**Hand-over after the visit to the regional roads and waterways authority**

Their bridge inspectors want a folding four-rotor camera aircraft. It would replace rope work under decks and along lock walls. The tender is for 250 a year, shared among the districts.

**What they already own, and we must take**
- Action camera: 59 × 41 × 21 mm, 75 g.
- Packs: hard case, 14.8 V, 5,000 mAh, 150 × 50 × 35 mm, 575 g, with a keyed two-pole plug for 60 A, 80 A at peak.
- Carbon propellers, 15 × 5 inch, both hands: 4 mm bore, M3 holes on a 12 mm circle.
- Van cases, inside 800 × 350 × 230 mm. The aircraft goes in with its propellers on.

**What it must do**
- Carry the camera at the nose, steadied on two axes. Tilt from 40° up to straight down, and stay level through 35° of bank.
- Show no blade in a 90° wide picture with the camera level.
- Measure no more than 1.25 m across the blade tips in any direction, because they fly between girders.
- Weigh 3 kg at most, ready to fly.
- Hover for 10 minutes and hold position unaided.
- Unfold by hand, without tools or loose parts.
- Take a 3 g landing on all four feet, and a 20 N sideways push on any foot without folding.
- Land on gravel and stubble. The pack must be shielded from below, and the camera must not touch flat ground however it hangs.

They fly in dry weather only. The tender scores spares: few different parts, fitted by district staff with ordinary metric hand tools.

**Money and shop**
Works cost should stay under €1,500 without camera and pack. Tooling that serves only this product should stay under €4,000. We are a small machining and sheet-cutting shop with two fitters for this line. We have no oven or moulds for laying up composites.

The designer's answer:

## Loads from the bridge job

I design for 2.27 kg with pack and camera.

- Hover: 2.27 × 9.81 / 4 = 5.6 N a rotor.
- Full throttle: 13.5 N a rotor, 54 N in all. That is 2.4 times the weight, or 1.8 times at the 3 kg limit.
- 3 g landing: 16.7 N a leg; I use 18 N. The pack presses with 0.575 × 9.81 × 3 = 17 N.
- A 20 N push on a foot, 276 mm from the arm's pivot: 5.5 N·m.

## Keeping blades out of the picture and arms inside the case

| Choice | Option | Result |
|---|---|---|
| Rotor plan | Square, 404 mm sides | Front discs reach within 12 mm of the centre line, over the lens |
| | Square, 712 mm sides | 1,388 mm across the diagonal tips; limit 1,250 |
| | **Trapezoid, 712 front, 528 rear** | 1,115 mm at most; discs stay 59° off the lens axis |
| Folding | Arms fold down | 266 mm from pivot to rotor; the case is 230 high |
| | Arms unplug | Loose parts, and three motor contacts an arm |
| | **Arms swing aft, level** | 706 × 298 × 198 mm folded |
| Pack | Slung under the lower plate | About 14 mm off the ground with pad and tray |
| | **Sunk through both plates** | Tray 36 mm off the ground |
| Body | Moulded shell | Needs moulds and an oven that we lack |
| | **Two flat plates on spacers** | No mould but the canopy's |

Front arms point 20° ahead of sideways and fold 110°. Rear arms point 40° behind and fold 50°. The rear pair folds first, with propellers turned in line with their arms. Neighbouring discs clear each other by 23 mm.

The pack's centre lies 92.5 mm aft, against the camera head's weight at the nose.

## An arm that locks itself

The plates are 2 mm thick and 28 mm apart. Each arm is a 16 × 14 mm tube clamped in a split aluminium hinge. A 5 mm stainless sleeve dowels hinge and tube, and turns in both plates. An M4 bolt through it squeezes two acetal shims, whose friction holds a folded arm.

A 3 g landing puts 18 × 276 / 30 = 166 N on the sleeve at each plate. Over 1.4 mm of full contact that is 24 MPa.

A bought index plunger locks the arm 30 mm from the pivot. It has no rest position, in which a knob could be left and the aircraft fly with that arm unlocked. The hinge block's ramp presses its pin down as the arm opens, and the pin springs home. The push on the foot gives 20 × 276 / 30 = 184 N, or 17 MPa over the 2.2 mm of full contact. A frame spacer stops the arm 1.5° past this point, 0.8 mm at the pin, so the pin always drops in first.

Plates and tubes are phenolic laminate. Carbon and epoxy is several times stiffer, but costs several times as much, and the €1,500 aim decides. Strength suffices: the push on the foot gives 20 × 258 / 166 = 31 MPa in the tube at the hinge, against roughly 100 MPa. Stiffness is the price, as the check shows.

## Lift from the buyer's propellers

The motor is a bought 3508 outrunner of 500 rpm/V, driving directly on two 4 × 9 × 4 mm ball bearings. At 6,000 rpm the propeller takes 0.29 N·m × 628 rad/s = 182 W; the motor is rated 270 W. Torque over motor constant is 0.29 / 0.0191 = 15 A, half of what the 30 A controller allows. That torque is the motor's peak. Steadily it gives 0.2 N·m, and hover takes about 0.29 × 5.6 / 13.5 = 0.12 N·m.

Two 2 mm cheeks carry each leg. The spacer between them is the frame's own, because the motor mount is also 28 mm wide.

## A camera head that balances

Two bought hollow-shaft gimbal motors, rated 0.03 N·m, turn the head. If the 75 g camera sits 2 mm out, it asks for 0.0015 N·m, a twentieth of that. Slots in the roll arm give 2 mm of trim each way. The brass camera jaw is a counterweight to the pitch motor.

Pins beside the motors stop roll at ±45° and pitch at 45° up and 130° down. The head hangs on six rubber dampers, with two keepers in case one pulls out.

## Pieces and how we make them

| Pieces | Material | Process | What it asks of the shape |
|---|---|---|---|
| Plates, tray, gimbal plate, cheeks | Phenolic laminate | Routed | Flat, rounded inner corners |
| Arm tubes, mast | Phenolic laminate | Sawn, drilled in a jig | Straight, cross holes only |
| Canopy | ABS | Vacuum-formed, routed | 3° draft, rounded edges |
| Hinge halves, motor mount and cap, mast foot | 6061-T6 | Milled | Reached from two sides, side holes apart |
| Spacers, keepers, bushes, washers, puck tray | 6061-T6 | Turned | Round |
| Lock link, propeller cap | 6061-T6 | Laser-cut | Flat |
| Roll bracket, roll arm, cradle | 5052-H32 | Laser-cut, bent | One bend, 4 mm inside radius |
| Camera seat | PA12 | Sintered powder | No tool |
| Camera jaw | Brass C360, nickel-plated | Milled | Reached from two sides |
| Pivot and crush sleeves | Stainless, brass | Sawn tube | Plain lengths |
| Shims, feet | Acetal, EPDM | Laser-cut, cut tube | Plain rings |
| Distribution board | FR4 | Etched, placed | Wide copper |

Motors, speed controllers, flight and gimbal controllers, receiver, satellite puck, flow sensor, plungers, dampers and connectors are bought.

## Leads through a moving pivot

Three phase leads run inside each tube. They pass the pivot sleeve, which leaves 4.5 mm on each side, and a loop behind it lets the arm fold. The sleeve turns with the tube, so no lead rubs on a fixed bolt. The sensor's lead runs through the hollow pitch shaft.

A deck hides the satellites, so an optical-flow and range sensor on the upper plate looks up through a window in the canopy. The puck's tray is 49 mm behind its lens and reaches 101 mm above it. That is atan(49 / 101) = 26° off the vertical, clear of the sensor's 42° view, which takes 21° each way. From 2 m below a deck it sees 2 × 2 × tan 21° = 1.5 m of it, and its rated range is 8 m.

Compass and satellite receiver stand on a 100 mm mast, away from the heavy currents. The battery connector lies on top of the pack. A strap holds the pack's half down, and pulling off the other half cuts the supply.

## Building and mending

1. Build each arm complete, with motor and leg.
2. Fit spacers, dampers and electronics to the lower plate.
3. Stand the arms in it, then add the upper plate with its flow sensor, pivot bolts and locks.
4. Hang the gimbal and fit the tray.
5. Add canopy, mast, camera and pack. See that each motor turns the right way, pull the battery connector apart, and only then fit the propellers, so that no motor can start under the fitter's hands. Join the connector last, to fly.

All four arms use the same made pieces. Only the washer's colour, the propeller's hand and one aerial differ. Two M3 screws free a propeller.

## Check against the tender

| Target | Verdict |
|---|---|
| Camera, pack and propellers they own | Met |
| Case 800 × 350 × 230 | Met: 706 × 298 × 198, or about 716 long with the camera tipped |
| 1.25 m over the tips | Met: 1,115 mm |
| 3 kg | Met at the 2.27 kg design figure. A cautious tally of pieces reaches 2.56; weigh the first one |
| Tilt and bank | Met in hover: 45° up, 130° down, ±45° roll. With the nose more than 5° down, less than 40° up is left |
| 90° clear view | Met: 118° |
| Camera off the ground | Met when standing: about 13 mm at the worst angles, with the arms bent by the weight. A 3 g landing bends them about 9 mm and stretches the dampers too, so that is to be tested, and the leg cheeks made longer if it touches |
| Pack shielded | Met: the tray runs under the whole pack, open only at the 3.4 mm strap slots along its edges |
| Gravel and stubble | Not shown: the gimbal controller hangs at most 29 mm off the ground, the unpowered camera as little as about 13, and the blades turn about 100 mm up. The buyer has to say how tall the stubble stands; the case leaves 32 mm of height for longer legs |
| Hover 10 min | To be tested: 4 Ah / 19 A estimated = 12.6 min at 2.27 kg. At 2.56 kg the current grows by a fifth, which leaves about 10.5 |
| Holds position | To be tested under open sky, and along lock walls, which hide part of it. To be tested under a deck too, which hides the satellites: there the flow sensor, with its clear view of 1.5 m of deck from 2 m below, must hold the aircraft to the deck's underside. Its reach, its hold in poor light, and how the flight controller steers by a sensor that looks up have to be tested |
| 3 g landing, 20 N push | Not yet shown. The plates take 24 MPa at the sleeve (25 at 2.56 kg) and the tube 31, against roughly 100, but how far a sideways push bends and stresses the 2 mm leg cheeks has to be worked out. Then both loads are to be tested |
| Unfolds by hand, nothing loose | Met: the pins spring home, as their plungers have no rest position. Folding an arm takes both hands, so how the aircraft is held up meanwhile has to be tried |
| Spares, metric tools | Partly met: arms, legs and propellers are shared and come off with metric keys, but an arm needs the upper plate lifted. Missed for the speed controllers, which are soldered to the board: their supply leads need keyed 30 A plugs, and with 9 mm between board and controller, where these can lie has to be worked out |
| Cost and tooling | Not costed. Laminate, flat plates, the formed canopy and the printed seat serve it. Before release, parts and the two fitters' hours at 250 a year have to be priced against €1,500, and the canopy's mould and the tubes' drilling jig against €4,000 |

Weak spots still open:

- **Arm flex.** At 8 GPa the tube bends 13.5 × 248³ / (3 × 8,000 × 1,331) = 6 mm at full thrust. With about 0.2 kg at its end it swings at about 16 Hz, which the rotors pass on the way to some 64 Hz in hover. If the flight controller can't damp it, a carbon and epoxy tube of the same size fits.
- **Battery plug.** Full throttle draws about 63 A with losses. The plug carries 60 A steadily and 80 A at peak, so full throttle is for short bursts. A throttle limit in the flight controller must keep longer climbs under 60 A.
- **Camera overhang.** The head hangs ahead of both damper rows, so each front damper is pulled with an estimated 1.1 N at rest. Their maker has to tell us what pull they bear for good.

## Soldered leads and hidden satellites

The model that follows doesn't have the plugs in the speed controllers' supply leads. Both matters hold up its release: the plugs have to be drawn in, and position hold under a deck has to be tested.

design.py (build123d, millimetres) builds the pieces and their assembly, and ends with product, the parts list, where each made piece names the folder of its shop programs. Its other words: bodies: what moves as one, the first standing still; joins: how the copies of a body hold; joints: a tree, each at 0 in the pose drawn; stops: copies that meet at the end of a range; cables: drawn only; order: each copy with the way it comes from, and how far; show: about six seconds of the product at work; in_place: wound, tied or threaded where it sits; yearly: how many are made in a year; spec: the ratings, loads, sizes and flows of such a product; drives: what moves each axis; tools: tool points with their payload; balances: it walks, flies, swims or balances. Part 1 of 3:

FILE: design.py
"""Folding camera quadcopter with 15 inch propellers and a two-axis nose gimbal."""

import math
from collections import namedtuple
from functools import cache

from build123d import *


# ---- Screws and holes (ISO metric) ----
M3, M3_CLEAR, M3_CORE = 3, 3.4, 2.5
M3_CLOSE = 3.2  # close clearance in carbon and sheet
M4, M4_CLOSE = 4, 4.3
M8, M8_CLOSE, M8_FINE = 8, 8.1, 0.75
PRESS_NUT_HOLE = 4.2  # shank of a CLINCH M3, and of a STANDOFF M3
LEAD_IN = 0.3
TAP_DEPTH, CORE_DEPTH = 7, 8  # blind M3 holes
DRILL_ANGLE = 140

# ---- Frame: two plates on spacers ----
PLATE = 2
GAP = 28  # between the plates
LOWER_Z = 53  # underside of the lower plate
DECK_Z = LOWER_Z + PLATE
UPPER_Z = DECK_Z + GAP
CANOPY_Z = UPPER_Z + PLATE
PLATE_INSET = 4.5  # from the canopy's outline
SPACER_D, SPACER_TAP, SPACER_CORE = 6, 8, 10
# Right half of the body's outline, nose to tail: x, y, corner radius
OUTLINE = [(85, 158, 200), (145, 148, 30), (149, 88, 15), (99, 59, 50), (100, -6, 185),
           (109, -42, 17), (55, -101, 60), (43, -193, 40), (14, -207, 35)]
NOSE_Y = OUTLINE[0][1]
NOTCH_Y, NOTCH_MOUTH, NOTCH_BACK, NOTCH_R = 143, 35, 28, 3.5  # for the roll motor
CANOPY_POSTS = [(59, 148), (35, -177)]  # their screws also hold the canopy
BAY_POST = (41.5, -124)
PLAIN_POSTS = [(80, 113), (93, 82.5), (78.5, -12), BAY_POST]
UPPER_WINDOWS = [[(8, 80, 6), (66, 80, 8), (66, 136, 8), (8, 132, 6)],
                 [(19, 2, 6), (84, 2, 8), (84, 68, 8), (19, 68, 6)]]  # a driver reaches the board's screws through it
SPINE_WINDOW = [(-9, 2, 6), (9, 2, 6), (9, 28, 6), (-9, 28, 6)]
LOWER_WINDOWS = [[(60, 96, 4), (72, 96, 4), (72, 122, 4), (98, 132, 4), (98, 140, 4), (60, 138, 4)],
                 [(24, 82, 5), (50, 82, 5), (50, 106, 5), (24, 106, 5)]]
BOARD_WINDOW = [(-16, 14, 6), (16, 14, 6), (16, 54, 6), (-16, 54, 6)]
GIMBAL_PORT, LIGHT_PORT, PORT_D = (16, 67), (0, -190), 10
GROMMET_D, GROMMET_BORE, GROMMET_LIP = 13, 7, 1.5  # the leads' plugs pass

# ---- Canopy ----
WALL, SHEET = 0.9, 1.5  # nominal formed wall and the sheet it is drawn from
SKIRT, DRAFT, SHOULDER_R = 28, 3, 4
RECESS_W, RECESS_FRONT, RECESS_REAR, RECESS_R = 67, -12, -170, 9
RECESS_RIM_R, RECESS_FLOOR_R = 3, 3
RECESS_DEPTH, RECESS_WALL = 25, 20  # as formed; as trimmed, which takes its floor out
FLANK_FRONT, FLANK_REAR, FLANK_DEPTH, FLANK_R, FLANK_X = 141, -153, 9, 10, 42  # the arms swing under it
LEAD_NOTCH_W, LEAD_NOTCH_H, LEAD_NOTCH_L = 14, 25, 10  # open below, so the canopy drops over the battery lead
HEAD_HOLE, PIVOT_HEAD_HOLE = 6.5, 8.5
CANOPY_BUSH_D, CANOPY_FLANGE_D, CANOPY_FLANGE = 5, 9, 0.8  # its shank takes the screw's pull
CANOPY_BUSH_HOLE, CANOPY_PLAY = 6, 0.5  # the plastic grows with warmth

# ---- Battery bay: the pack drops through the recess and both plates onto a tray ----
PACK, PACK_R, PACK_PAD = (50, 150, 35), 3, 2
PACK_Y = RECESS_REAR + 2.5 + PACK[1] / 2  # well aft, against the gimbal's weight
PACK_OUTLET = (20, 12, 6.5)  # on top at its rear end
BAY_W, BAY_L, BAY_R = PACK[0] + 6, PACK[1] + 3, 3.5  # the opening in the lower plate
BAY_DROP, BAY_FLOOR_W, BAY_EAR = 15, 64, 5.5
BAY_Z = LOWER_Z - BAY_DROP
PACK_TOP = BAY_Z + PACK_PAD + PACK[2]
STRAPS_Y, STRAP_W, STRAP = (-73, -140), 20, 1.2  # the front one also holds the pack's plug down

# ---- Arms ----
TUBE_D, TUBE_WALL = 16, 1
ARM_LENGTH = 266  # pivot to rotor
ARM_Z = DECK_Z + 12
FRONT_PIVOT, FRONT_SWEEP = (106, 105), 20
REAR_PIVOT, REAR_SWEEP = (60, -26), -40
SPLIT = 0.2  # half the gap in a clamp
CLAMP_Y = 11  # clamp screws, from the tube's axis
PIVOT_D, PIVOT_WALL, PIVOT_HOLE = 5, 0.4, 5.1  # a sleeve dowels block, tube and cap, and turns in the plates
PIVOT_SEAT, PIVOT_SHORT = 5.05, 0.3  # its reamed seat; by how much it ends inside each plate
PIVOT_LENGTH = GAP + 2 * (PLATE - PIVOT_SHORT)
SHIM_D, SHIM, SHIM_GRIP = 18, 0.5, 0.1  # tight on the sleeve
HINGE_SCREWS_X, HINGE_EAR_R, HINGE_WAIST = (-8, 14), 4, 20
HINGE_BELOW, HINGE_ABOVE = ARM_Z - DECK_Z - SHIM, UPPER_Z - ARM_Z - SHIM
HINGE_TAIL, HINGE_NOSE = HINGE_SCREWS_X[0] - HINGE_EAR_R, HINGE_SCREWS_X[1] + HINGE_EAR_R
HINGE_HALF_W = CLAMP_Y + HINGE_EAR_R
LOCK_X, LOCK_PIN, LOCK_HOLE = 30, 5, 5.2  # an index plunger under the frame springs into the block's saddle
LOCK_DEPTH, LOCK_STROKE = 3, 4
OVERTRAVEL = 1.5  # degrees from the locked arm to its open stop, so that the pin always springs in first
LINK_W, LINK_T = 14, 3  # carries the plunger
LINK_Z = LOWER_Z - LINK_T
SADDLE_W, SADDLE_END, SADDLE_DROP = 14, 36, 5  # runs on under the tube
RAMP, RAMP_X = 3.5, 25  # presses the pin down as the arm opens
RAMP_Y = SADDLE_W / 2 + RAMP - LOCK_DEPTH
END_BUSH_BORE, END_BUSH_L, END_BUSH_LIP = 11.5, 4, 1.2
RUBBER_GRIP = 0.5  # interference where rubber is pressed in or stretched on

# ---- Motor mount and leg, from the rotor's axis ----
MOUNT_W = GAP  # a frame spacer also fits between the cheeks
MOUNT_TAIL, MOUNT_NOSE, MOUNT_R, MOUNT_NOSE_R, MOUNT_CHAMFER = -46, 14, 2, 6, 0.5
SOCKET_END, SOCKET_TOP, PAD_TOP, MOTOR_ROOM_R = -26, 11.5, 9, 21.5
MOUNT_SCREWS_X = (-42, -30)
BUTTON_X, BUTTON_D, BUTTON_H = -33, 12, 1.5
CROSS_SCREW_X = -50
SLEEVE_D, SLEEVE_WALL, SLEEVE_HOLE, SLEEVE_SEAT = 4, 0.45, 4.1, 0.5  # keeps both cross screws off the leads, and from crushing the tube
SLEEVES_X = (CROSS_SCREW_X, BUTTON_X)
SLEEVE_LENGTH = TUBE_D + SLEEVE_SEAT
WIRE_SLOT_X, WIRE_SLOT_W, WIRE_WAY_TOP, LINER = -14, 10, 3.5, 0.5
MOTOR_HEAD_D, MOTOR_SCREW_SEAT = 6, 5.5
CAP_EAR, CAP_KEEL, CAP_KEEL_W, CAP_ROOT_R, TONGUE_W, TONGUE_END = 10, 13, 15, 0.5, 10, -54
CHEEK_SCREWS_X, CHEEK_SCREW_Z, CHEEK_EDGE = (-19, 0), 4, 4.5
CHEEK_TAP, CHEEK_CORE = 6.75, 7.5  # the drill's point stays short of the leads' slot
FOOT_X, FOOT_D, FOOT_W, FOOT_BORE = 10, 13, 5, SPACER_D - RUBBER_GRIP
FOOT_Z = FOOT_D / 2 - ARM_Z
CHEEK_WINDOW = [(-13, -4, 2), (1, -4, 2), (5.5, -43, 1.6)]
TUBE_END = ARM_LENGTH + SOCKET_END
TUBE_HOLES = [(0, PIVOT_HOLE), *[(ARM_LENGTH + x, SLEEVE_HOLE) for x in SLEEVES_X]]

Motor = namedtuple("Motor", "d height base_d base_h stator_d stator_z stack overhang coil_w shaft bore "
                            "bearing_d bearing_w tube_d tube_top hub_z flux_ring")
LIFT = Motor(d=40, height=25, base_d=32, base_h=5, stator_d=35, stator_z=8.5, stack=8, overhang=2, coil_w=5,
             shaft=4, bore=0, bearing_d=9, bearing_w=4, tube_d=12, tube_top=18.5, hub_z=20, flux_ring=1.2)
GIMBAL = Motor(d=26, height=21, base_d=26, base_h=5, stator_d=22, stator_z=6.5, stack=8, overhang=0.9, coil_w=3.2,
               shaft=4, bore=2.4, bearing_d=7, bearing_w=2.5, tube_d=9, tube_top=15, hub_z=16, flux_ring=0.9)
TEETH, POLES, AIR_GAP = 12, 14, 0.3
BEARING_Z, CLIP, CLIP_GROOVE = 1, 0.6, 3.2  # DIN 6799 3.2
MOTOR_PCD, PROP_PCD = 25, 12
GIMBAL_BASE_HOLES = [(9.5, 0), (-9.5, 0), (0, 8), (0, -8)]
GIMBAL_BELL_HOLES = [(x, y) for x in (-6, 6) for y in (-6, 6)]

# ---- Propeller (bought) and its cap ----
PROP_D, PROP_PITCH, PROP_HUB_D, PROP_HUB_H = 381, 127, 21, 6
# Blade stations: radius, leading edge, trailing edge, thickness, share of the pitch angle
BLADE = [(6, 8, 8, 5.4, 0), (15, 7.5, 8, 5.2, 0.03), (25, 7, 8, 4.8, 0.12), (35, 8, 10, 3.8, 0.35),
         (48, 9.5, 15, 3.2, 0.8), (61, 11, 18.5, 3, 1), (76, 12.5, 21.5, 2.8, 1), (90, 13.5, 22, 2.7, 1),
         (105, 14, 20.5, 2.5, 1), (124, 14, 17.5, 2.2, 1), (143, 13.5, 14, 1.9, 1), (162, 12, 11, 1.6, 1),
         (177, 9.5, 8, 1.3, 1), (186, 7.5, 6.5, 1.1, 1), (PROP_D / 2, 4.5, 4, 0.9, 1)]
PROP_CAP_D, PROP_CAP_T, WING_SPAN, WING_W, WING_R = 28, 2, 67, 10.5, 4
WING_SLOT_X, WING_SLOT_L, WING_SLOT_W = 19, 9, 2.5

# ---- Satellite mast ----
MAST_Y, MAST_D, MAST_WALL, MAST_LENGTH = 52, 6, 1, 100
MAST_SEAT, GLUE_PLAY, MAST_PIN = 10, 0.1, 2  # a cross pin at each end clocks the compass
OUTLET_Y, OUTLET_D, MAST_LEAD_D = 10.5, 7.5, 2.5  # this hole in the tray passes the puck's plug, and keys the puck by its outlet
MAST_SOCKET_Y, MAST_SOCKET_D, MAST_SOCKET_H, MAST_PLUG_D, MAST_PLUG_H = 72, 10, 1.5, 6.5, 12
MAST_FOOT_W, MAST_FOOT_L, MAST_FOOT_T, MAST_BOSS_D, MAST_BOSS_H = 23, 19, 3, 10, 13
MAST_SCREW, MAST_LEG_W, MAST_EYE, MAST_EYE_D = (14, 12.5), 6.4, (8.5, 5), 2.5
TRAY_D, TRAY_H, TRAY_FLOOR, PUCK_D, PUCK_H = 38, 8, 2, 33, 8
MAST_FOOT_Z = CANOPY_Z  # on the upper plate, in a window of the canopy
MAST_Z = MAST_FOOT_Z + MAST_BOSS_H - MAST_SEAT
TRAY_Z = MAST_Z + MAST_LENGTH
MAST_PINS_Z = (MAST_SEAT / 2, MAST_LENGTH - MAST_SEAT / 2)

# ---- Gimbal ----
BRACKET, BEND_R, SHAFT_HOLE = 3, 4, 5
ROLL_Y, GIMBAL_Z = 151, 69  # the roll motor's base
PITCH_X, PITCH_Y = 48, 208  # the pitch motor's base
ROLL_RANGE, PITCH_UP, PITCH_DOWN = 45, 45, 130
DAMPERS = [(26, 143), (42, 143), (32, 70)]
DAMPER_GAP, DAMPER_NECK, DAMPER_BALL, DAMPER_LIP, DAMPER_LIP_H = 11, 6, 14, 9, 2
GIMBAL_DECK_Z = LOWER_Z - DAMPER_GAP
KEEPER_AT, KEEPER_D, KEEPER_FLANGE_D, KEEPER_FLANGE = (34, 134), 6, 13, 1.5  # catches the gimbal if a damper pulls out
KEEPER_HOLE, KEEPER_SLACK = 10, 4  # it touches the gimbal plate nowhere
KEEPER_LENGTH = DAMPER_GAP + PLATE + KEEPER_SLACK
GIMBAL_PLATE = [(50, 150, 6), (50, 134, 6), (26, 116, 10), (40, 80, 10), (40, 62, 6), (24, 62, 6), (24, 80, 5)]  # right half
BRACKET_SCREWS_Y, BRACKET_W = (134, 123), 24
ROLL_ARM_W, ROLL_ARM_TAIL, ARM_EYE_R = 21, 15.5, 13.5
ROLL_TRIM = 2  # the roll arm slides so far each way on slots, to balance
STOP_PIN, STOP_HOLE, STOP_LENGTH = 3, 2.98, 26  # an ISO 2338 pin beside each motor meets the roll arm's edges
STOP_R = (ROLL_ARM_W + STOP_PIN) / 2 / math.cos(math.radians(ROLL_RANGE))
STOP_HORN = STOP_R * math.sin(math.radians(PITCH_DOWN)) - STOP_PIN / 2
ARM_TIE_X, TIE_W = 33, 2.5
TIE_BEHIND, TIE_AHEAD, SHAFT_SLEEVE_BORE = 1.6, 2.3, 1.6  # room for the leads beside the roll arm and in the pitch shaft
CAMERA_W, CAMERA_D, CAMERA_H, CAMERA_R, CAMERA_EDGE_R, CAMERA_X = 59, 21, 41, 3, 1.5, -14
CAMERA_BACK, CAMERA_RISE = 0.8, 0.8  # off the pitch axis, to balance lens and shelf
CAMERA_Y, CAMERA_Z = PITCH_Y - CAMERA_BACK, GIMBAL_Z + CAMERA_RISE
LENS_D, LENS_H, LENS_AT, SHUTTER_D, SHUTTER_X, CAMERA_SEAM = 21, 6, (-15, 8), 10, 19, 4
# The camera's ends lie in the pockets of a seat and a jaw; the brass jaw also balances the pitch motor
HOLDER_W, HOLDER_H, HOLDER_R, POCKET, POCKET_PLAY, POCKET_R = 24, 42.5, 3, 2.5, 0.15, 1.6
CAMERA_PAD, CAMERA_PAD_FITTED = 1.5, 1
JAW_WALL, JAW_SCREW, JAW_WINDOW = 5, 5, [(-7.5, 10, 5), (7.5, 10, 5), (7.5, 37, 5), (-7.5, 37, 5)]  # a finger reaches the camera's side button
JAW_X = CAMERA_X - CAMERA_W / 2 - JAW_WALL
SEAT_SCREW, SEAT_GRIP, SEAT_NECK = 6.5, 5.5, 5
CRADLE_X = PITCH_X - GIMBAL.height - BRACKET  # the cradle's inner face
SEAT_FLOOR = CRADLE_X - CAMERA_X - CAMERA_W / 2 - CAMERA_PAD_FITTED
SHELF_Z = CAMERA_Z - CAMERA_H / 2
SHELF_LENGTH, CRADLE_TOP = CRADLE_X - BEND_R - JAW_X + 2, 22
SHELF_WINDOW = [(9, -5.5, 4), (57, -5.5, 4), (57, 5.5, 4), (9, 5.5, 4)]  # from the bend
# From each bend to the motor's axis
BRACKET_RISE = GIMBAL_Z - GIMBAL_DECK_Z - BRACKET - BEND_R
BRACKET_BEND_Y = ROLL_Y - BRACKET - BEND_R
ARM_ACROSS = PITCH_X - BEND_R
ARM_AHEAD = PITCH_Y - ROLL_Y - GIMBAL.height - BRACKET - BEND_R
CRADLE_RISE = GIMBAL_Z - SHELF_Z - BEND_R

BOARD, BOARD_T, BOARD_R, BOARD_HOLES, BOARD_Y, BOARD_POST = 60, 1.6, 3, 45, 35, 8
BOARD_Z = LOWER_Z + BOARD_POST
PACK_PAD_X, PACK_PAD_Y, ESC_PAD_X, ESC_PAD_Y, POLE_PITCH = 4.4, 24, 25.5, 13, 6  # solder pads on the board
PACK_WIRE_HOLE, ESC_WIRE_HOLE = 3, 2.15
RAIL_PLUG = (12, 14)  # 5 V on the left, 9 V on the right
TAPE = (26, 18, 2)
ESC, ESC_X, ESC_SOCKET, PHASE_PITCH = (38, 24, 8), 58, 4, 3.5
CONTROLLER, CONTROLLER_Y = (44, 32, 15), 88
RECEIVER, RECEIVER_AT = (32, 20, 9), (-32, 120)
STABILISER, STABILISER_Y = (38, 32, 9), 100
LIGHT, LIGHT_AT = (25, 24, 8), (21.5, -194)
FLOW, FLOW_R, FLOW_Y = (30, 16, 8), 3, 120  # on the upper plate, far enough ahead of the mast to see past the puck
SENSOR, SENSOR_Z = (14, 10, 5), 14
PLUG, PLUG_NOSE, PLUG_POLE, PLUG_Y = (13, 15, 7), 7, 3, -54
BOOM_D, BOOM_LENGTH, WHIPS_AT, WHIP_D, WHIP_LENGTH = 5, 69, (38, 65), 1.8, 30
AERIAL_X, AERIAL_FOOT_W, AERIAL_FOOT_T = sum(CHEEK_SCREWS_X) / 2, 8, 2  # both of a cheek's screws hold its foot, so the whips lie level

BOTTOM = (Align.CENTER, Align.CENTER, Align.MIN)
TOP = (Align.CENTER, Align.CENTER, Align.MAX)


# ---- Layout ----

class Arm(namedtuple("Arm", "name side pivot sweep blade colour")):
    """side: 1 right, -1 left; blade: the propeller's angle."""

    @property
    def heading(self):
        return 90 - self.side * (90 - self.sweep)

    @property
    def fold(self):
        return 90 + self.sweep

    @property
    def clockwise(self):
        return self.side * self.sweep < 0

    @property
    def hinge(self):
        return Location((self.side * self.pivot[0], self.pivot[1], ARM_Z), (0, 0, self.heading))

    @property
    def mount(self):
        return self.hinge * Pos(ARM_LENGTH, 0, 0)

    @property
    def stator(self):
        return self.mount * Pos(0, 0, PAD_TOP)

    @property
    def rotor(self):
        return self.stator * Rot(0, 0, self.blade - self.heading)

    @property
    def lock(self):
        return self.hinge * Pos(LOCK_X, 0, LINK_Z - ARM_Z)


ARMS = [Arm("front left", -1, FRONT_PIVOT, FRONT_SWEEP, 73, "Yellow"),
        Arm("front right", 1, FRONT_PIVOT, FRONT_SWEEP, 124, "Blue"),
        Arm("rear left", -1, REAR_PIVOT, REAR_SWEEP, 144, "Red"),
        Arm("rear right", 1, REAR_PIVOT, REAR_SWEEP, 2, "Green")]
AERIAL_ARM = ARMS[2]


def both_sides(points):
    return [(side * x, *rest) for x, *rest in points for side in (-1, 1)]


def mirrored(half):
    """A closed outline from its right half."""
    return half + [(-x, y, r) for x, y, r in reversed(half)]


def polar(centre, radius, angle):
    return centre[0] + radius * math.cos(math.radians(angle)), centre[1] + radius * math.sin(math.radians(angle))


def stop_posts():
    """The first meets the open front hinge, the second the open rear tube and the folded front tube, the third the folded rear hinge."""
    front_sweep, rear_sweep = FRONT_SWEEP + OVERTRAVEL, REAR_SWEEP + OVERTRAVEL
    front = polar(polar(FRONT_PIVOT, HINGE_SCREWS_X[1], front_sweep), HINGE_HALF_W + SPACER_D / 2, front_sweep + 90)
    touch = (TUBE_D + SPACER_D) / 2
    beside = polar(REAR_PIVOT, touch, rear_sweep + 90)
    along = (FRONT_PIVOT[0] - touch - beside[0]) / math.cos(math.radians(rear_sweep))
    folded = (REAR_PIVOT[0] - HINGE_HALF_W - SPACER_D / 2, REAR_PIVOT[1] - HINGE_SCREWS_X[1])
    return [front, polar(beside, along, rear_sweep), folded]


FRAME_POSTS = both_sides(stop_posts() + PLAIN_POSTS)
POSTS = FRAME_POSTS + both_sides(CANOPY_POSTS)
PIVOTS = both_sides([FRONT_PIVOT, REAR_PIVOT])
BAY_EARS = [stop_posts()[2], BAY_POST]
BAY_POSTS = both_sides(BAY_EARS)
SCREWED_POSTS = [post for post in POSTS if post not in BAY_POSTS]
LOCKS = [tuple(arm.lock.position)[:2] for arm in ARMS]
KEEPERS = both_sides([KEEPER_AT])
MAST_SCREWS = both_sides([(MAST_SCREW[0], way * MAST_SCREW[1]) for way in (-1, 1)])
MAST_NUTS = [(x, MAST_Y + y) for x, y in MAST_SCREWS]
BOARD_SCREWS = both_sides([(BOARD_HOLES / 2, way * BOARD_HOLES / 2) for way in (-1, 1)])
BOARD_POSTS = [(x, BOARD_Y + y) for x, y in BOARD_SCREWS]
HINGE_SCREWS = [(x, way * CLAMP_Y) for x in HINGE_SCREWS_X for way in (-1, 1)]
MOUNT_SCREWS = [(x, way * CLAMP_Y) for x in MOUNT_SCREWS_X for way in (-1, 1)]
MOTOR_SCREWS = [polar((0, 0), MOTOR_PCD / 2, 45 + 90 * k) for k in range(4)]
PROP_HOLES = [polar((0, 0), PROP_PCD / 2, 90 * k) for k in range(4)]
CHEEK_HOLES = [(x, CHEEK_SCREW_Z) for x in CHEEK_SCREWS_X] + [(FOOT_X, FOOT_Z)]


# ---- Sketches and features that several pieces use ----

def rounded(corners):
    """A polygon of (x, y, radius) corners."""
    turn = sum(a[0] * b[1] - b[0] * a[1] for a, b in zip(corners, corners[1:] + corners[:1]))
    with BuildSketch() as shape:
        Polygon(*[c[:2] for c in (corners if turn > 0 else corners[::-1])], align=None)
        for x, y, radius in corners:
            if radius:
                fillet(shape.vertices().sort_by_distance((x, y, 0))[0], radius)
    return shape.sketch


def box_corners(x0, x1, y0, y1, radius):
    return [(x0, y0, radius), (x1, y0, radius), (x1, y1, radius), (x0, y1, radius)]


def flipped(corners):
    return [(-x, y, r) for x, y, r in corners]


@cache
def body_outline(inset=0):
    with BuildSketch() as shape:
        add(rounded(mirrored(OUTLINE)))
        if inset:
            offset(amount=-inset)
    return shape.sketch


def recess_outline(grow=0):
    half = RECESS_W / 2 + grow
    return rounded(box_corners(-half, half, RECESS_REAR - grow, RECESS_FRONT + grow, RECESS_R + grow))


def notch_outline():
    """Runs on past the nose, as far again as it is deep."""
    return rounded(mirrored([(NOTCH_MOUTH - NOTCH_BACK / 2, 2 * NOSE_Y - NOTCH_Y, 0), (NOTCH_BACK / 2, NOTCH_Y, NOTCH_R)]))


def plate_outline():
    with BuildSketch() as shape:
        add(body_outline(PLATE_INSET))
        add(notch_outline(), mode=Mode.SUBTRACT)
        fillet(shape.vertices().filter_by(lambda v: abs(v.X) < NOTCH_MOUTH and v.Y > NOSE_Y - PLATE_INSET - 1), 2)
    return shape.sketch


@cache
def tapped_hole(tap=TAP_DEPTH, core=CORE_DEPTH):
    """A blind M3 hole with its lead-in and drill point, from z = 0 down."""
    point = M3_CORE / 2 / math.tan(math.radians(DRILL_ANGLE / 2))
    with BuildPart() as hole:
        with BuildSketch(Plane.XZ):
            Polygon((0, 0), (0, -core - point), (M3_CORE / 2, -core), (M3_CORE / 2, -tap), (M3 / 2, -tap),
                    (M3 / 2, -LEAD_IN), (M3 / 2 + LEAD_IN, 0), align=None)
        revolve(axis=Axis.Z)
    return hole.part


def ring(outside, inside, height):
    with BuildPart() as part:
        with BuildSketch():
            Circle(outside / 2)
            Circle(inside / 2, mode=Mode.SUBTRACT)
        extrude(amount=height)
    return part.part


def flanged_bush(d, length, flange_d, flange):
    """For an M3 screw: its shank on +z, its flange below."""
    with BuildPart() as part:
        Cylinder(flange_d / 2, flange, align=TOP)
        Cylinder(d / 2, length, align=BOTTOM)
        chamfer(part.edges().sort_by(Axis.Z)[-1], LEAD_IN)
        Hole(M3_CLOSE / 2)
    return part.part


def slab(size, radius=2):
    with BuildPart() as part:
        with BuildSketch():
            RectangleRounded(size[0], size[1], radius)
        extrude(amount=size[2])
    return part.part


# ---- Frame ----

def make_lower_plate():
    with BuildPart() as plate:
        with BuildSketch():
            add(plate_outline())
            for window in LOWER_WINDOWS:
                add([rounded(window), rounded(flipped(window))], mode=Mode.SUBTRACT)
            add(rounded(BOARD_WINDOW), mode=Mode.SUBTRACT)
            with Locations((0, PACK_Y)):
                RectangleRounded(BAY_W, BAY_L, BAY_R, mode=Mode.SUBTRACT)
        extrude(amount=PLATE)
        for places, d in ((POSTS, M3_CLOSE), (LOCKS, M8_CLOSE), (BOARD_POSTS + KEEPERS, PRESS_NUT_HOLE), (both_sides(DAMPERS), DAMPER_NECK),
                          ([GIMBAL_PORT, LIGHT_PORT], PORT_D)):
            with Locations(*places):
                Hole(d / 2)
        with Locations(*[(x, y, PLATE) for x, y in PIVOTS]):
            CounterSinkHole(PIVOT_HOLE / 2, PIVOT_HOLE / 2 + LEAD_IN, counter_sink_angle=90)
    return plate.part


def make_upper_plate():
    with BuildPart() as plate:
        with BuildSketch():
            add(plate_outline())
            add(recess_outline(RECESS_RIM_R + 0.5), mode=Mode.SUBTRACT)
            add(rounded(SPINE_WINDOW), mode=Mode.SUBTRACT)
            for window in UPPER_WINDOWS:
                add([rounded(window), rounded(flipped(window))], mode=Mode.SUBTRACT)
        extrude(amount=PLATE)
        for places, d in ((POSTS, M3_CLOSE), (MAST_NUTS, PRESS_NUT_HOLE), ([(0, MAST_SOCKET_Y)], M8_CLOSE)):
            with Locations(*places):
                Hole(d / 2)
        with Locations(*[Location((x, y, 0), (180, 0, 0)) for x, y in PIVOTS]):
            CounterSinkHole(PIVOT_HOLE / 2, PIVOT_HOLE / 2 + LEAD_IN, counter_sink_angle=90)
    return plate.part


def make_battery_tray():
    """The bay's floor, which shields the whole underside of the pack."""
    edge = BAY_FLOOR_W / 2
    ears = [corner for x, y in BAY_EARS
            for corner in ((edge, y + 2 * BAY_EAR, 4), (x + BAY_EAR, y + BAY_EAR, 4), (x + BAY_EAR, y - BAY_EAR, 4), (edge, y - 2 * BAY_EAR, 4))]
    with BuildPart() as tray:
        with BuildSketch():
            add(rounded(mirrored([(edge, PACK_Y + BAY_L / 2, 6), *ears, (edge, PACK_Y - BAY_L / 2, 6)])))
            with Locations(*both_sides([((PACK[0] + STRAP) / 2, y) for y in STRAPS_Y])):
                SlotCenterToCenter(STRAP_W, M3_CLEAR, rotation=90, mode=Mode.SUBTRACT)
        extrude(amount=PLATE)
        with Locations(*BAY_POSTS):
            Hole(M3_CLOSE / 2)
    return tray.part


def make_spacer():
    with BuildPart() as spacer:
        Cylinder(SPACER_D / 2, GAP, align=BOTTOM)
        chamfer(spacer.edges().filter_by(GeomType.CIRCLE), LEAD_IN)
        with Locations(Pos(0, 0, GAP), Rot(180, 0, 0)):
            add(tapped_hole(SPACER_TAP, SPACER_CORE), mode=Mode.SUBTRACT)
    return spacer.part


def canopy_form(inset, depth):
    """All that lies under the canopy's outer face (inset 0) or under its inner face (inset WALL), down to depth."""
    top, floor = WALL - inset, WALL - RECESS_DEPTH - inset
    with BuildPart() as form:
        extrude(Pos(0, 0, top) * body_outline(inset), amount=top + depth, dir=(0, 0, -1), taper=-DRAFT)
        fillet(form.faces().sort_by(Axis.Z)[-1].edges(), SHOULDER_R - inset)
        extrude(Pos(0, 0, top) * recess_outline(inset), amount=top - floor, dir=(0, 0, -1), taper=DRAFT, mode=Mode.SUBTRACT)
        fillet(form.faces().sort_by(Axis.Z)[-1].inner_wires()[0].edges(), RECESS_RIM_R - inset)
        fillet(form.edges().filter_by_position(Axis.Z, floor - 0.01, floor + 0.01), RECESS_FLOOR_R + inset)
    return form.part


def lead_notch_outline():
    half = LEAD_NOTCH_W / 2
    return rounded(box_corners(-half, half, RECESS_FRONT - LEAD_NOTCH_L, RECESS_FRONT + LEAD_NOTCH_L, NOTCH_R))


def flow_window():
    half, deep = FLOW[0] / 2 + CANOPY_PLAY, FLOW[1] / 2 + CANOPY_PLAY
    return rounded(box_corners(-half, half, FLOW_Y - deep, FLOW_Y + deep, FLOW_R + CANOPY_PLAY))


def mast_window():
    with BuildSketch() as shape:
        with Locations((0, MAST_Y)):
            add(mast_foot_outline())
        offset(amount=CANOPY_PLAY)
    return shape.sketch


CANOPY_HOLES = [(both_sides(CANOPY_POSTS), CANOPY_BUSH_HOLE), (FRAME_POSTS, HEAD_HOLE), (PIVOTS, PIVOT_HEAD_HOLE),
                ([(0, MAST_SOCKET_Y)], MAST_SOCKET_D + 2 * CANOPY_PLAY)]


def make_canopy():
    flank = rounded([(FLANK_REAR, -2 * SKIRT, 0), (FLANK_FRONT, -2 * SKIRT, 0), (FLANK_FRONT, -FLANK_DEPTH, FLANK_R), (FLANK_REAR, -FLANK_DEPTH, FLANK_R)])
    with BuildPart() as canopy:
        add(canopy_form(0, SKIRT + 2))
        add(canopy_form(WALL, SKIRT + 4), mode=Mode.SUBTRACT)
        with Locations((0, 0, -SKIRT)):
            Box(ARM_LENGTH * 2, ARM_LENGTH * 2, SKIRT, align=TOP, mode=Mode.SUBTRACT)
        for side in (-1, 1):
            extrude(Plane.YZ.offset(side * FLANK_X) * flank, amount=side * ARM_LENGTH, mode=Mode.SUBTRACT)
        extrude(notch_outline(), amount=2 * SKIRT, both=True, mode=Mode.SUBTRACT)
        extrude(Pos(0, 0, -RECESS_WALL) * recess_outline(2 * WALL), amount=-SKIRT, mode=Mode.SUBTRACT)
        extrude(Pos(0, 0, LEAD_NOTCH_H - SKIRT) * lead_notch_outline(), amount=-SKIRT, mode=Mode.SUBTRACT)
        extrude(mast_window(), amount=2 * WALL, both=True, mode=Mode.SUBTRACT)
        extrude(flow_window(), amount=2 * WALL, both=True, mode=Mode.SUBTRACT)
        for places, d in CANOPY_HOLES:
            with Locations(*places):
                Cylinder(d / 2, 4 * WALL, mode=Mode.SUBTRACT)
    return canopy.part


def make_canopy_bush():
    return flanged_bush(CANOPY_BUSH_D, WALL, CANOPY_FLANGE_D, CANOPY_FLANGE)


# ---- Arm ----

def make_arm_tube():
    with BuildPart() as tube:
        with BuildSketch(Plane.YZ.offset(HINGE_TAIL)):
            Circle(TUBE_D / 2)
            Circle(TUBE_D / 2 - TUBE_WALL, mode=Mode.SUBTRACT)
        extrude(amount=TUBE_END - HINGE_TAIL)
        for x, d in TUBE_HOLES:
            with Locations((x, 0)):
                Hole(d / 2)
    return tube.part


def hinge_outline(saddle=False):
    """Four screw ears with a scoop between each pair."""
    middle = sum(HINGE_SCREWS_X) / 2
    side = [(HINGE_TAIL, HINGE_HALF_W, HINGE_EAR_R), (middle - 5, HINGE_HALF_W, 2), (middle - 4, HINGE_WAIST / 2, 3.5),
            (middle + 4, HINGE_WAIST / 2, 3.5), (middle + 5, HINGE_HALF_W, 2), (HINGE_NOSE, HINGE_HALF_W, HINGE_EAR_R)]
    if saddle:
        side += [(HINGE_NOSE, SADDLE_W / 2, 3.5), (SADDLE_END, SADDLE_W / 2, 2)]
    return rounded(side + [(x, -y, r) for x, y, r in reversed(side)])


def ramp():
    """The cut of one ramp, with its conical run-out, from z = 0 down."""
    with BuildPart() as cut:
        with BuildSketch(Plane.YZ):
            Polygon((-RAMP, 0), (0, -RAMP), (RAMP, 0), align=None)
        extrude(amount=SADDLE_END)
        with BuildSketch(Plane.YZ):
            Polygon((0, 0), (0, -RAMP), (RAMP, 0), align=None)
        revolve(axis=Axis.Z, revolution_arc=180)
    return cut.part


def make_hinge_block():
    """The tapped half; it is fitted groove up, under the tube."""
    with BuildPart() as block:
        extrude(Pos(0, 0, SPLIT) * hinge_outline(saddle=True), amount=HINGE_BELOW - SPLIT)
        chamfer(block.faces().sort_by(Axis.Z)[-1].edges(), LEAD_IN)
        with Locations((HINGE_NOSE, 0, 0)):
            Box(SADDLE_END, 2 * HINGE_HALF_W, SADDLE_DROP, align=(Align.MIN, Align.CENTER, Align.MIN), mode=Mode.SUBTRACT)
        Cylinder(TUBE_D / 2, 3 * SADDLE_END, rotation=(0, 90, 0), mode=Mode.SUBTRACT)
        with Locations(*[(RAMP_X, way * RAMP_Y, HINGE_BELOW) for way in (-1, 1)]):
            add(ramp(), mode=Mode.SUBTRACT)
        for x, d in ((0, PIVOT_SEAT), (LOCK_X, LOCK_HOLE)):
            with Locations((x, 0, HINGE_BELOW)):
                CounterSinkHole(d / 2, d / 2 + LEAD_IN, counter_sink_angle=90)
        with Locations(Plane.XY.offset(SPLIT).rotated((180, 0, 0))), Locations(*HINGE_SCREWS):
            CounterSinkHole(M3 / 2, M3 / 2 + LEAD_IN, counter_sink_angle=90)
    return block.part


def make_hinge_cap():
    """As thick as the block, with a boss that reaches the upper shim."""
    with BuildPart() as cap:
        extrude(Pos(0, 0, SPLIT) * hinge_outline(), amount=HINGE_BELOW - SPLIT)
        with Locations((0, 0, HINGE_BELOW)):
            Cylinder(SHIM_D / 2, HINGE_ABOVE - HINGE_BELOW, align=BOTTOM)
        chamfer(cap.edges().sort_by(Axis.Z)[-1], LEAD_IN)
        Cylinder(TUBE_D / 2, 4 * HINGE_NOSE, rotation=(0, 90, 0), mode=Mode.SUBTRACT)
        with Locations((0, 0, HINGE_ABOVE)):
            CounterSinkHole(PIVOT_SEAT / 2, PIVOT_SEAT / 2 + LEAD_IN, counter_sink_angle=90)
        with Locations(*HINGE_SCREWS):
            Hole(M3_CLEAR / 2)
    return cap.part


def make_pivot_sleeve():
    return ring(PIVOT_D, PIVOT_D - 2 * PIVOT_WALL, PIVOT_LENGTH)


def make_hinge_shim():
    return ring(SHIM_D, PIVOT_D - SHIM_GRIP, SHIM)


def make_lock_link(tapped=M8):
    """The pivot bolt holds one end; the plunger's nose, in the lower plate, locates the other."""
    with BuildPart() as link:
        with BuildSketch():
            with Locations((LOCK_X / 2, 0)):
                SlotCenterToCenter(LOCK_X, LINK_W)
        extrude(amount=LINK_T)
        Hole(M4_CLOSE / 2)
        with Locations((LOCK_X, 0)):
            Hole(tapped / 2)
    return link.part


def make_plunger_body():
    """Its M8 x 0.75 nose on +z, its hexagon and spring barrel below."""
    with BuildPart() as body:
        Cylinder(M8 / 2, LINK_T + PLATE, align=BOTTOM)
        chamfer(body.edges().sort_by(Axis.Z)[-1], LEAD_IN)
        with BuildSketch():
            RegularPolygon(5, 6, major_radius=False)
        extrude(amount=-3)
        Cylinder(4.5, 12, align=TOP)
        Hole(LOCK_PIN / 2 + 0.02)
    return body.part


def make_plunger_pin():
    """Pin and knob, sprung home."""
    tip, r = LINK_T + PLATE + SHIM + LOCK_DEPTH, LOCK_PIN / 2
    with BuildPart() as pin:
        with BuildSketch(Plane.XZ):
            Polygon((0, tip), (0, -17), (6.5, -17), (7.5, -16), (7.5, -13), (6, -11), (6, -5), (4.7, -5), (4.7, -12), (r, -12),
                    (r, tip - 0.5), (r - 0.5, tip), align=None)
        revolve(axis=Axis.Z)
    return pin.part


def mount_outline():
    half = MOUNT_W / 2
    return rounded([(MOUNT_TAIL, -half, MOUNT_R), (MOUNT_NOSE, -half, MOUNT_NOSE_R), (MOUNT_NOSE, half, MOUNT_NOSE_R), (MOUNT_TAIL, half, MOUNT_R)])


def wire_slot(end, width=WIRE_SLOT_W):
    with BuildSketch() as shape:
        with Locations((end / 2, 0)):
            SlotCenterToCenter(-end, width)
    return shape.sketch


def make_motor_mount():
    with BuildPart() as mount:
        extrude(Pos(0, 0, SPLIT) * mount_outline(), amount=SOCKET_TOP - SPLIT)
        chamfer(mount.faces().sort_by(Axis.Z)[-1].edges(), MOUNT_CHAMFER)
        with Locations((0, 0, PAD_TOP)):
            Cylinder(MOTOR_ROOM_R, SOCKET_TOP, align=BOTTOM, mode=Mode.SUBTRACT)
        with BuildSketch():  # the tube's seat, whose round end stops it
            with Locations((SOCKET_END + MOUNT_TAIL / 2, 0)):
                SlotCenterToCenter(-MOUNT_TAIL, TUBE_D)
            split(bisect_by=Plane.XZ)
        revolve(axis=Axis.X, mode=Mode.SUBTRACT)
        extrude(wire_slot(WIRE_SLOT_X), amount=SOCKET_TOP, mode=Mode.SUBTRACT)
        extrude(wire_slot(SOCKET_END), amount=WIRE_WAY_TOP, mode=Mode.SUBTRACT)  # the leads' way into the tube
        with Locations(*[Location((x, y, SPLIT), (180, 0, 0)) for x, y in MOTOR_SCREWS]):
            CounterBoreHole(M3_CLEAR / 2, MOTOR_HEAD_D / 2, MOTOR_SCREW_SEAT - SPLIT)
        with Locations(*[Location((x, y, SPLIT), (180, 0, 0)) for x, y in MOUNT_SCREWS]):
            add(tapped_hole(), mode=Mode.SUBTRACT)
        with Locations(*[Location((x, way * MOUNT_W / 2, CHEEK_SCREW_Z), (-90 * way, 0, 0)) for x in CHEEK_SCREWS_X for way in (-1, 1)]):
            add(tapped_hole(CHEEK_TAP, CHEEK_CORE), mode=Mode.SUBTRACT)
        with Locations(Location((BUTTON_X, 0, 0), (180, 0, 0))):
            CounterBoreHole(M3_CLEAR / 2, SLEEVE_HOLE / 2, TUBE_D / 2 + SLEEVE_SEAT)
    return mount.part


def mount_cap_outline():
    side = [(SOCKET_END, MOUNT_W / 2, MOUNT_R), (MOUNT_TAIL, MOUNT_W / 2, MOUNT_R), (MOUNT_TAIL, TONGUE_W / 2, 3.5), (TONGUE_END, TONGUE_W / 2, 3)]
    return rounded(side + [(x, -y, r) for x, y, r in reversed(side)])


def make_mount_cap():
    """Lower half of the tube clamp; its keel and tongue take the two cross screws."""
    with BuildPart() as cap:
        extrude(Pos(0, 0, -SPLIT) * mount_cap_outline(), amount=SPLIT - CAP_KEEL)
        with BuildSketch(Plane.YZ):  # the steps under the ears
            with Locations(*[(way * (CAP_KEEL_W + MOUNT_W) / 2, -CAP_EAR - CAP_KEEL / 2) for way in (-1, 1)]):
                RectangleRounded(MOUNT_W, CAP_KEEL, CAP_ROOT_R)
        extrude(amount=TONGUE_END, mode=Mode.SUBTRACT)
        Cylinder(TUBE_D / 2, -3 * TONGUE_END, rotation=(0, 90, 0), mode=Mode.SUBTRACT)
        with Locations(*MOUNT_SCREWS):
            Hole(M3_CLEAR / 2)
        with Locations(*[(x, 0, TUBE_D / 2 - SLEEVE_LENGTH) for x in SLEEVES_X]):
            Hole(M3 / 2)
            Cylinder(SLEEVE_HOLE / 2, SLEEVE_LENGTH, align=BOTTOM, mode=Mode.SUBTRACT)
    return cap.part


def make_crush_sleeve():
    return ring(SLEEVE_D, SLEEVE_D - 2 * SLEEVE_WALL, SLEEVE_LENGTH)


def make_mount_washer():
    with BuildPart() as washer:
        Cylinder(BUTTON_D / 2, BUTTON_H, align=BOTTOM)
        chamfer(washer.edges().sort_by(Axis.Z)[-1], BUTTON_H / 2)
        Hole(M3_CLOSE / 2)
    return washer.part


def make_leg_cheek():
    with BuildPart() as cheek:
        with BuildSketch():
            Polygon(*CHEEK_HOLES[::-1], align=None)
            offset(amount=CHEEK_EDGE)
            add(rounded(CHEEK_WINDOW), mode=Mode.SUBTRACT)
        extrude(amount=PLATE)
        with Locations(*CHEEK_HOLES):
            Hole(M3_CLOSE / 2)
    return cheek.part


def make_foot():
    return ring(FOOT_D, FOOT_BORE, FOOT_W)


def make_propeller_cap():
    with BuildPart() as cap:
        with BuildSketch() as outline:
            Circle(PROP_CAP_D / 2)
            RectangleRounded(WING_SPAN, WING_W, WING_R)
            fillet(outline.vertices().filter_by(lambda v: abs(v.X) < PROP_CAP_D / 2 and abs(v.Y) > 1), 1.5)
            with GridLocations(2 * WING_SLOT_X, 0, 2, 1):
                SlotOverall(WING_SLOT_L, WING_SLOT_W, mode=Mode.SUBTRACT)
        extrude(amount=PROP_CAP_T)
        Hole(LIFT.shaft / 2 + 0.1)
        with Locations(*PROP_HOLES):
            Hole(M3_CLOSE / 2)
    return cap.part


# ---- Satellite mast ----

def mast_foot_outline():
    with BuildSketch() as shape:
        Rectangle(MAST_FOOT_W, MAST_FOOT_L)
        for x, y in MAST_SCREWS[:2]:
            SlotCenterPoint((0, 0), (x, y), MAST_LEG_W)
        fillet(shape.vertices().filter_by(lambda v: abs(v.X) < MAST_FOOT_W / 2 + 0.01 and abs(v.Y) < MAST_FOOT_L / 2 + 0.01), 2.5)
    return shape.sketch


MAST_EYES = both_sides([(MAST_EYE[0], way * MAST_EYE[1]) for way in (-1, 1)])


def make_mast_foot():
    with BuildPart() as foot:
        extrude(mast_foot_outline(), amount=MAST_FOOT_T)
        Cylinder(MAST_BOSS_D / 2, MAST_BOSS_H, align=BOTTOM)
        with Locations((0, 0, MAST_BOSS_H)):
            Hole((MAST_D + GLUE_PLAY) / 2, MAST_SEAT)
        chamfer(foot.faces().sort_by(Axis.Z)[-1].edges(), LEAD_IN)
        with Locations(Plane.YZ), Locations((0, MAST_BOSS_H - MAST_SEAT / 2)):
            Hole(MAST_PIN / 2)
        with Locations(*MAST_SCREWS):
            Hole(M3_CLOSE / 2)
        with Locations(*MAST_EYES):
            Hole(MAST_EYE_D / 2)
    return foot.part


def make_mast():
    with BuildPart() as mast:
        add(ring(MAST_D, MAST_D - 2 * MAST_WALL, MAST_LENGTH))
        with Locations(Plane.YZ), Locations(*[(0, z) for z in MAST_PINS_Z]):
            Hole((MAST_PIN + GLUE_PLAY) / 2)
    return mast.part


TRAY_BORE = PUCK_D + 2 * GLUE_PLAY


def make_puck_tray():
    with BuildPart() as tray:
        Cylinder(TRAY_D / 2, TRAY_H, align=BOTTOM)
        Cylinder(MAST_BOSS_D / 2, MAST_SEAT, align=TOP)
        with Locations((0, 0, TRAY_H)):
            Hole(TRAY_BORE / 2, TRAY_H - TRAY_FLOOR)
        Cylinder((MAST_D + GLUE_PLAY) / 2, MAST_SEAT, align=TOP, mode=Mode.SUBTRACT)
        ends = tray.faces().sort_by(Axis.Z)
        chamfer(ends[0].edges() + ends[-1].edges(), LEAD_IN)
        with Locations((0, OUTLET_Y)):
            Hole(OUTLET_D / 2)
        with Locations(Plane.YZ), Locations((0, -MAST_SEAT / 2)):
            Hole(MAST_PIN / 2)
    return tray.part


def make_puck():
    with BuildPart() as puck:
        Cylinder(PUCK_D / 2, PUCK_H, align=BOTTOM)
        fillet(puck.edges().sort_by(Axis.Z)[-1], 2)
        with Locations((0, OUTLET_Y)):
            Cylinder(OUTLET_D / 2 - GLUE_PLAY, 2 * TRAY_FLOOR, align=TOP)
        chamfer(puck.edges().sort_by(Axis.Z)[0], 0.5)
    return puck.part


def mast_plug_nose():
    """Round, with a flat for its key."""
    with BuildSketch() as nose:
        Circle(2.5)
        with Locations((1, 0)):
            Rectangle(6, 6, mode=Mode.INTERSECT)
    return nose.sketch


def make_mast_socket():
    """Panel socket: its flange on z = 0, its M8 x 0.75 thread and its lead's outlet below."""
    with BuildPart() as socket:
        Cylinder(MAST_SOCKET_D / 2, MAST_SOCKET_H, align=BOTTOM)
        Cylinder(M8 / 2, 7, align=TOP)
        Cylinder(3, 10, align=TOP)
        extrude(Pos(0, 0, MAST_SOCKET_H) * mast_plug_nose(), amount=-5.5, mode=Mode.SUBTRACT)
    return socket.part


def make_mast_plug():
    with BuildPart() as plug:
        Cylinder(MAST_PLUG_D / 2, MAST_PLUG_H, align=BOTTOM)
        chamfer(plug.edges().sort_by(Axis.Z)[-1], 1.2)
        extrude(mast_plug_nose(), amount=-5)
    return plug.part


def make_mast_tie():
    """Round the mast and the lead in front of it."""
    with BuildPart() as tie:
        with BuildSketch():
            with Locations((0, MAST_LEAD_D / 2)):
                SlotCenterToCenter(MAST_LEAD_D, MAST_D + 2 * STRAP, rotation=90)
                SlotCenterToCenter(MAST_LEAD_D, MAST_D, rotation=90, mode=Mode.SUBTRACT)
        extrude(amount=TIE_W)
    return tie.part


# ---- Gimbal ----

def make_gimbal_plate():
    with BuildPart() as plate:
        extrude(rounded(mirrored(GIMBAL_PLATE)), amount=PLATE)
        with Locations(*both_sides(DAMPERS)):
            Hole(DAMPER_NECK / 2)
        with Locations(*KEEPERS):
            Hole(KEEPER_HOLE / 2)
        with Locations(*[(0, y) for y in BRACKET_SCREWS_Y]):
            Hole(M3_CLOSE / 2)
    return plate.part


def make_keeper():
    return flanged_bush(KEEPER_D, KEEPER_LENGTH, KEEPER_FLANGE_D, KEEPER_FLANGE)


def leg(width, length, holes, motor_at=None, eye=0, horn=0, corner=BEND_R, trim=0, window=None):
    """One flat leg of a bent bracket, along +x from the end of the bend. holes count from the motor's axis, if it has one; trim makes slots of them."""
    with BuildSketch() as shape:
        if eye:
            add(rounded(box_corners(0, motor_at, -width / 2, width / 2, 0)))
            with Locations((motor_at, 0)):
                Circle(eye)
            fillet(shape.vertices().filter_by(lambda v: 0.1 < v.X < motor_at and abs(v.Y) > 1), BEND_R)
        else:
            add(rounded([(0, -width / 2, 0), (length, -width / 2, corner), (length, width / 2, corner), (0, width / 2, 0)]))
        if horn:
            add(rounded([(motor_at, 0, 0), (motor_at + horn, 0, 0), (motor_at + horn, eye, 1.5), (motor_at, eye, 0)]))
        if window:
            add(rounded(window), mode=Mode.SUBTRACT)
        for x, y, d in [(0, 0, SHAFT_HOLE)] * bool(motor_at) + [(x, y, M3_CLOSE) for x, y in holes]:
            with Locations(((motor_at or 0) + x, y)):
                if trim:
                    SlotCenterToCenter(2 * trim, d, mode=Mode.SUBTRACT)
                else:
                    Circle(d / 2, mode=Mode.SUBTRACT)
    return shape.sketch


UPRIGHT = Plane((BRACKET + BEND_R, 0, BRACKET + BEND_R), x_dir=(0, 0, 1), z_dir=(-1, 0, 0))  # a bracket's second leg, on its outer face
# Drilled after bending: place on that leg, diameter
ROLL_BRACKET_HOLES = [(BRACKET_RISE - STOP_R, 0, STOP_HOLE)]
CRADLE_HOLES = [(CRADLE_RISE + STOP_R, 0, STOP_HOLE), *[(CRADLE_RISE, way * SEAT_SCREW, M3) for way in (-1, 1)]]


def bent_bracket(flat_leg, upright_leg, width, drilled=()):
    """The flat leg lies toward -x, the bend turns up about y."""
    with BuildPart() as bracket:
        extrude(Rot(0, 0, 180) * flat_leg, amount=BRACKET)
        with BuildSketch(Plane.YZ):
            Rectangle(width, BRACKET, align=(Align.CENTER, Align.MIN))
        revolve(axis=Axis((0, 0, BRACKET + BEND_R), (0, -1, 0)), revolution_arc=90)
        extrude(UPRIGHT * upright_leg, amount=BRACKET)
        for x, y, d in drilled:
            with Locations(UPRIGHT), Locations((x, y)):
                Hole(d / 2)
    return bracket.part


def roll_bracket_legs():
    screws = [(BRACKET_BEND_Y - y, 0) for y in BRACKET_SCREWS_Y]
    crosswise = [(y, x) for x, y in GIMBAL_BASE_HOLES]
    return leg(BRACKET_W, screws[-1][0] + 6, screws), leg(BRACKET_W, 0, crosswise, BRACKET_RISE, ARM_EYE_R), BRACKET_W


def roll_arm_legs():
    return (leg(ROLL_ARM_W, ARM_ACROSS + ROLL_ARM_TAIL, GIMBAL_BELL_HOLES, ARM_ACROSS, corner=1.5, trim=ROLL_TRIM),
            leg(ROLL_ARM_W, 0, GIMBAL_BASE_HOLES, ARM_AHEAD, ARM_EYE_R, STOP_HORN), ROLL_ARM_W)


def cradle_legs():
    screws = [(CRADLE_X - BEND_R - JAW_X - JAW_WALL / 2, CAMERA_BACK + way * JAW_SCREW) for way in (-1, 1)]
    return (leg(CAMERA_D, SHELF_LENGTH, screws, corner=2, window=SHELF_WINDOW),
            leg(CAMERA_D, CRADLE_RISE + CRADLE_TOP, GIMBAL_BELL_HOLES, CRADLE_RISE), CAMERA_D)


def make_roll_bracket():
    return bent_bracket(*roll_bracket_legs(), ROLL_BRACKET_HOLES)


def make_roll_arm():
    return bent_bracket(*roll_arm_legs())

def make_cradle():
    return bent_bracket(*cradle_legs(), CRADLE_HOLES)


def holder_outline():
    """Of the camera's seat and jaw, from the shelf up."""
    half = HOLDER_W / 2
    return rounded([(-half, 0, 0.5), (half, 0, 0.5), (half, HOLDER_H, HOLDER_R), (-half, HOLDER_H, HOLDER_R)])


def camera_pocket():
    """Takes an end of the 21 x 41 action camera; open toward the shelf."""
    half = CAMERA_D / 2 + POCKET_PLAY
    return rounded(box_corners(-half, half, -2 * POCKET_R, CAMERA_H + POCKET_PLAY, POCKET_R))


def make_camera_jaw():
    with BuildPart() as jaw:
        with BuildSketch():
            add(holder_outline())
            add(rounded(JAW_WINDOW), mode=Mode.SUBTRACT)
        extrude(amount=JAW_WALL + POCKET)
        extrude(Pos(0, 0, JAW_WALL) * camera_pocket(), amount=POCKET, mode=Mode.SUBTRACT)
        with Locations(*[Location((way * JAW_SCREW, 0, JAW_WALL / 2), (90, 0, 0)) for way in (-1, 1)]):
            add(tapped_hole(), mode=Mode.SUBTRACT)
    return jaw.part


def make_camera_seat():
    """About the pitch axis, z = 0 on the cradle; it covers the motor's screws, the inertial sensor and its lead."""
    shelf, room = Pos(CAMERA_BACK, SHELF_Z - GIMBAL_Z), 0.6
    with BuildPart() as seat:
        extrude(rounded(box_corners(-CAMERA_D / 2, CAMERA_D / 2, -CRADLE_RISE, CRADLE_TOP, BEND_R)), amount=SEAT_NECK)
        extrude(shelf * Pos(0, 0, SEAT_NECK) * holder_outline(), amount=SEAT_FLOOR - SEAT_NECK + CAMERA_PAD_FITTED + POCKET)
        extrude(shelf * Pos(0, 0, SEAT_FLOOR) * camera_pocket(), amount=2 * POCKET, mode=Mode.SUBTRACT)
        with BuildSketch():
            with Locations((0, SENSOR_Z)):
                Rectangle(SENSOR[0] + room, SENSOR[1] + room)
            SlotCenterPoint((0, SENSOR_Z / 2), (0, 0), 3.5)
        extrude(amount=SENSOR[2] + room, mode=Mode.SUBTRACT)
        with Locations(*GIMBAL_BELL_HOLES):
            Cylinder(HEAD_HOLE / 2, 2, align=BOTTOM, mode=Mode.SUBTRACT)
        with Locations(*[(way * SEAT_SCREW, 0, SEAT_FLOOR) for way in (-1, 1)]):
            CounterBoreHole(M3_CLEAR / 2, HEAD_HOLE / 2, SEAT_FLOOR - SEAT_GRIP)
    return seat.part


def make_damper():
    """Hollow rubber ball with a neck and a lip at each end; z = 0 is its middle."""
    half, neck, lip = DAMPER_GAP / 2, DAMPER_NECK / 2, DAMPER_LIP / 2
    with BuildPart() as damper:
        with BuildSketch(Plane.XZ):
            with BuildLine():
                ThreePointArc((lip, -half), (DAMPER_BALL / 2, 0), (lip, half))
                ThreePointArc((neck - 1, 1.5 - half), (DAMPER_BALL / 2 - 1.5, 0), (neck - 1, half - 1.5))
                for way in (-1, 1):
                    end = half + PLATE + DAMPER_LIP_H
                    Polyline([(r, way * z) for r, z in ((lip, half), (neck, half), (neck, half + PLATE), (lip, half + PLATE),
                                                        (neck, end), (neck - 1, end), (neck - 1, half - 1.5))])
            make_face()
        revolve(axis=Axis.Z)
    return damper.part


def make_camera():
    """Action camera about its middle, looking along +y."""
    with BuildPart() as camera:
        Box(CAMERA_W, CAMERA_D, CAMERA_H)
        fillet(camera.edges().filter_by(Axis.Y), CAMERA_R)
        fillet(camera.faces().filter_by(Axis.Y).edges(), CAMERA_EDGE_R)
        with BuildSketch(Plane.XZ.offset(CAMERA_SEAM)):  # seam of the case
            Rectangle(2 * CAMERA_W, 2 * CAMERA_H)
            RectangleRounded(CAMERA_W - 0.8, CAMERA_H - 0.8, CAMERA_R, mode=Mode.SUBTRACT)
        extrude(amount=0.6, mode=Mode.SUBTRACT)
        with Locations((SHUTTER_X, 0, CAMERA_H / 2)):
            Cylinder(SHUTTER_D / 2, 1, mode=Mode.SUBTRACT)
            Cylinder(SHUTTER_D / 2 - 1, 2)
        with Locations(Plane.XZ.offset(-CAMERA_D / 2)):
            with Locations((SHUTTER_X - 2, 9)):
                Box(14, 15, 1, mode=Mode.SUBTRACT)  # display
            with Locations((SHUTTER_X - 2, -10)):
                Cylinder(SHUTTER_D / 2, 2)  # mode button
        with Locations((-4, -CAMERA_D / 2, 2)):
            Box(42, 0.6, 28, mode=Mode.SUBTRACT)  # battery door
    return camera.part


def make_camera_lens():
    with BuildPart() as lens:
        with BuildSketch(Plane.XZ):
            with BuildLine():
                Polyline((0, LENS_H), (0, 0), (LENS_D / 2, 0), (LENS_D / 2, LENS_H - 2.5), (LENS_D / 2 - 1, LENS_H - 1.5), (LENS_D / 3, LENS_H - 1.5))
                TangentArc((0, LENS_H), (LENS_D / 3, LENS_H - 1.5), tangent=(1, 0))
            make_face()
        revolve(axis=Axis.Z)
    return lens.part


def band(width, height, wide, radius):
    """A closed strap round a section of width x height, lying in x and y."""
    with BuildPart() as strap:
        with BuildSketch():
            RectangleRounded(width + 2 * STRAP, height + 2 * STRAP, radius)
            Rectangle(width, height, mode=Mode.SUBTRACT)
        extrude(amount=wide / 2, both=True)
    return strap.part


# ---- Brushless outrunners (bought), base at z = 0 ----

def motor_base(m, holes):
    with BuildPart() as base:
        Cylinder(m.base_d / 2, m.base_h, align=BOTTOM)
        chamfer(base.edges().filter_by(GeomType.CIRCLE), 0.5)
        Cylinder(m.tube_d / 2, m.tube_top, align=BOTTOM)
        with Locations(Rot(180, 0, 0)):
            CounterBoreHole(m.bearing_d / 2 - 0.6, m.bearing_d / 2, BEARING_Z + m.bearing_w)
        with Locations((0, 0, m.tube_top)):
            Hole(m.bearing_d / 2, m.bearing_w)
        with Locations(*holes):
            Hole(M3 / 2)
    return base.part


def make_motor_base():
    with BuildPart() as base:
        add(motor_base(LIFT, MOTOR_SCREWS))
        with BuildSketch():
            with PolarLocations(11.5, 4):
                RectangleRounded(6, 11, 1.5)  # air and lead windows
        extrude(amount=LIFT.base_h, mode=Mode.SUBTRACT)
    return base.part


def stator(m):
    r = m.stator_d / 2
    with BuildPart() as stack:
        with BuildSketch(Plane.XY.offset(m.stator_z)):
            Circle(r)
            Circle(0.945 * r, mode=Mode.SUBTRACT)
            with PolarLocations(r, TEETH, start_angle=180 / TEETH):
                Rectangle(4, m.coil_w / 3, mode=Mode.SUBTRACT)
            with PolarLocations(0.64 * r, TEETH):
                Rectangle(0.64 * r, m.coil_w / 2)
            Circle(0.53 * r)
            Circle(m.tube_d / 2, mode=Mode.SUBTRACT)
        extrude(amount=m.stack)
    return stack.part


def winding(m):
    """Twelve coils, joined underneath by their crossovers."""
    r = m.stator_d / 2
    with BuildPart() as coil:
        with BuildSketch(Plane.YZ.offset(0.58 * r)):
            with Locations((0, m.stator_z + m.stack / 2)):
                RectangleRounded(m.coil_w, m.stack + 2 * m.overhang, m.overhang)
                Rectangle(m.coil_w / 2, m.stack, mode=Mode.SUBTRACT)
        extrude(amount=0.35 * r)
    with BuildPart() as coils:
        with Locations((0, 0, m.stator_z - m.overhang - 0.3)):
            add(ring(1.7 * r, 1.1 * r, 0.6))
        with PolarLocations(0, TEETH):
            add(coil.part)
    return coils.part
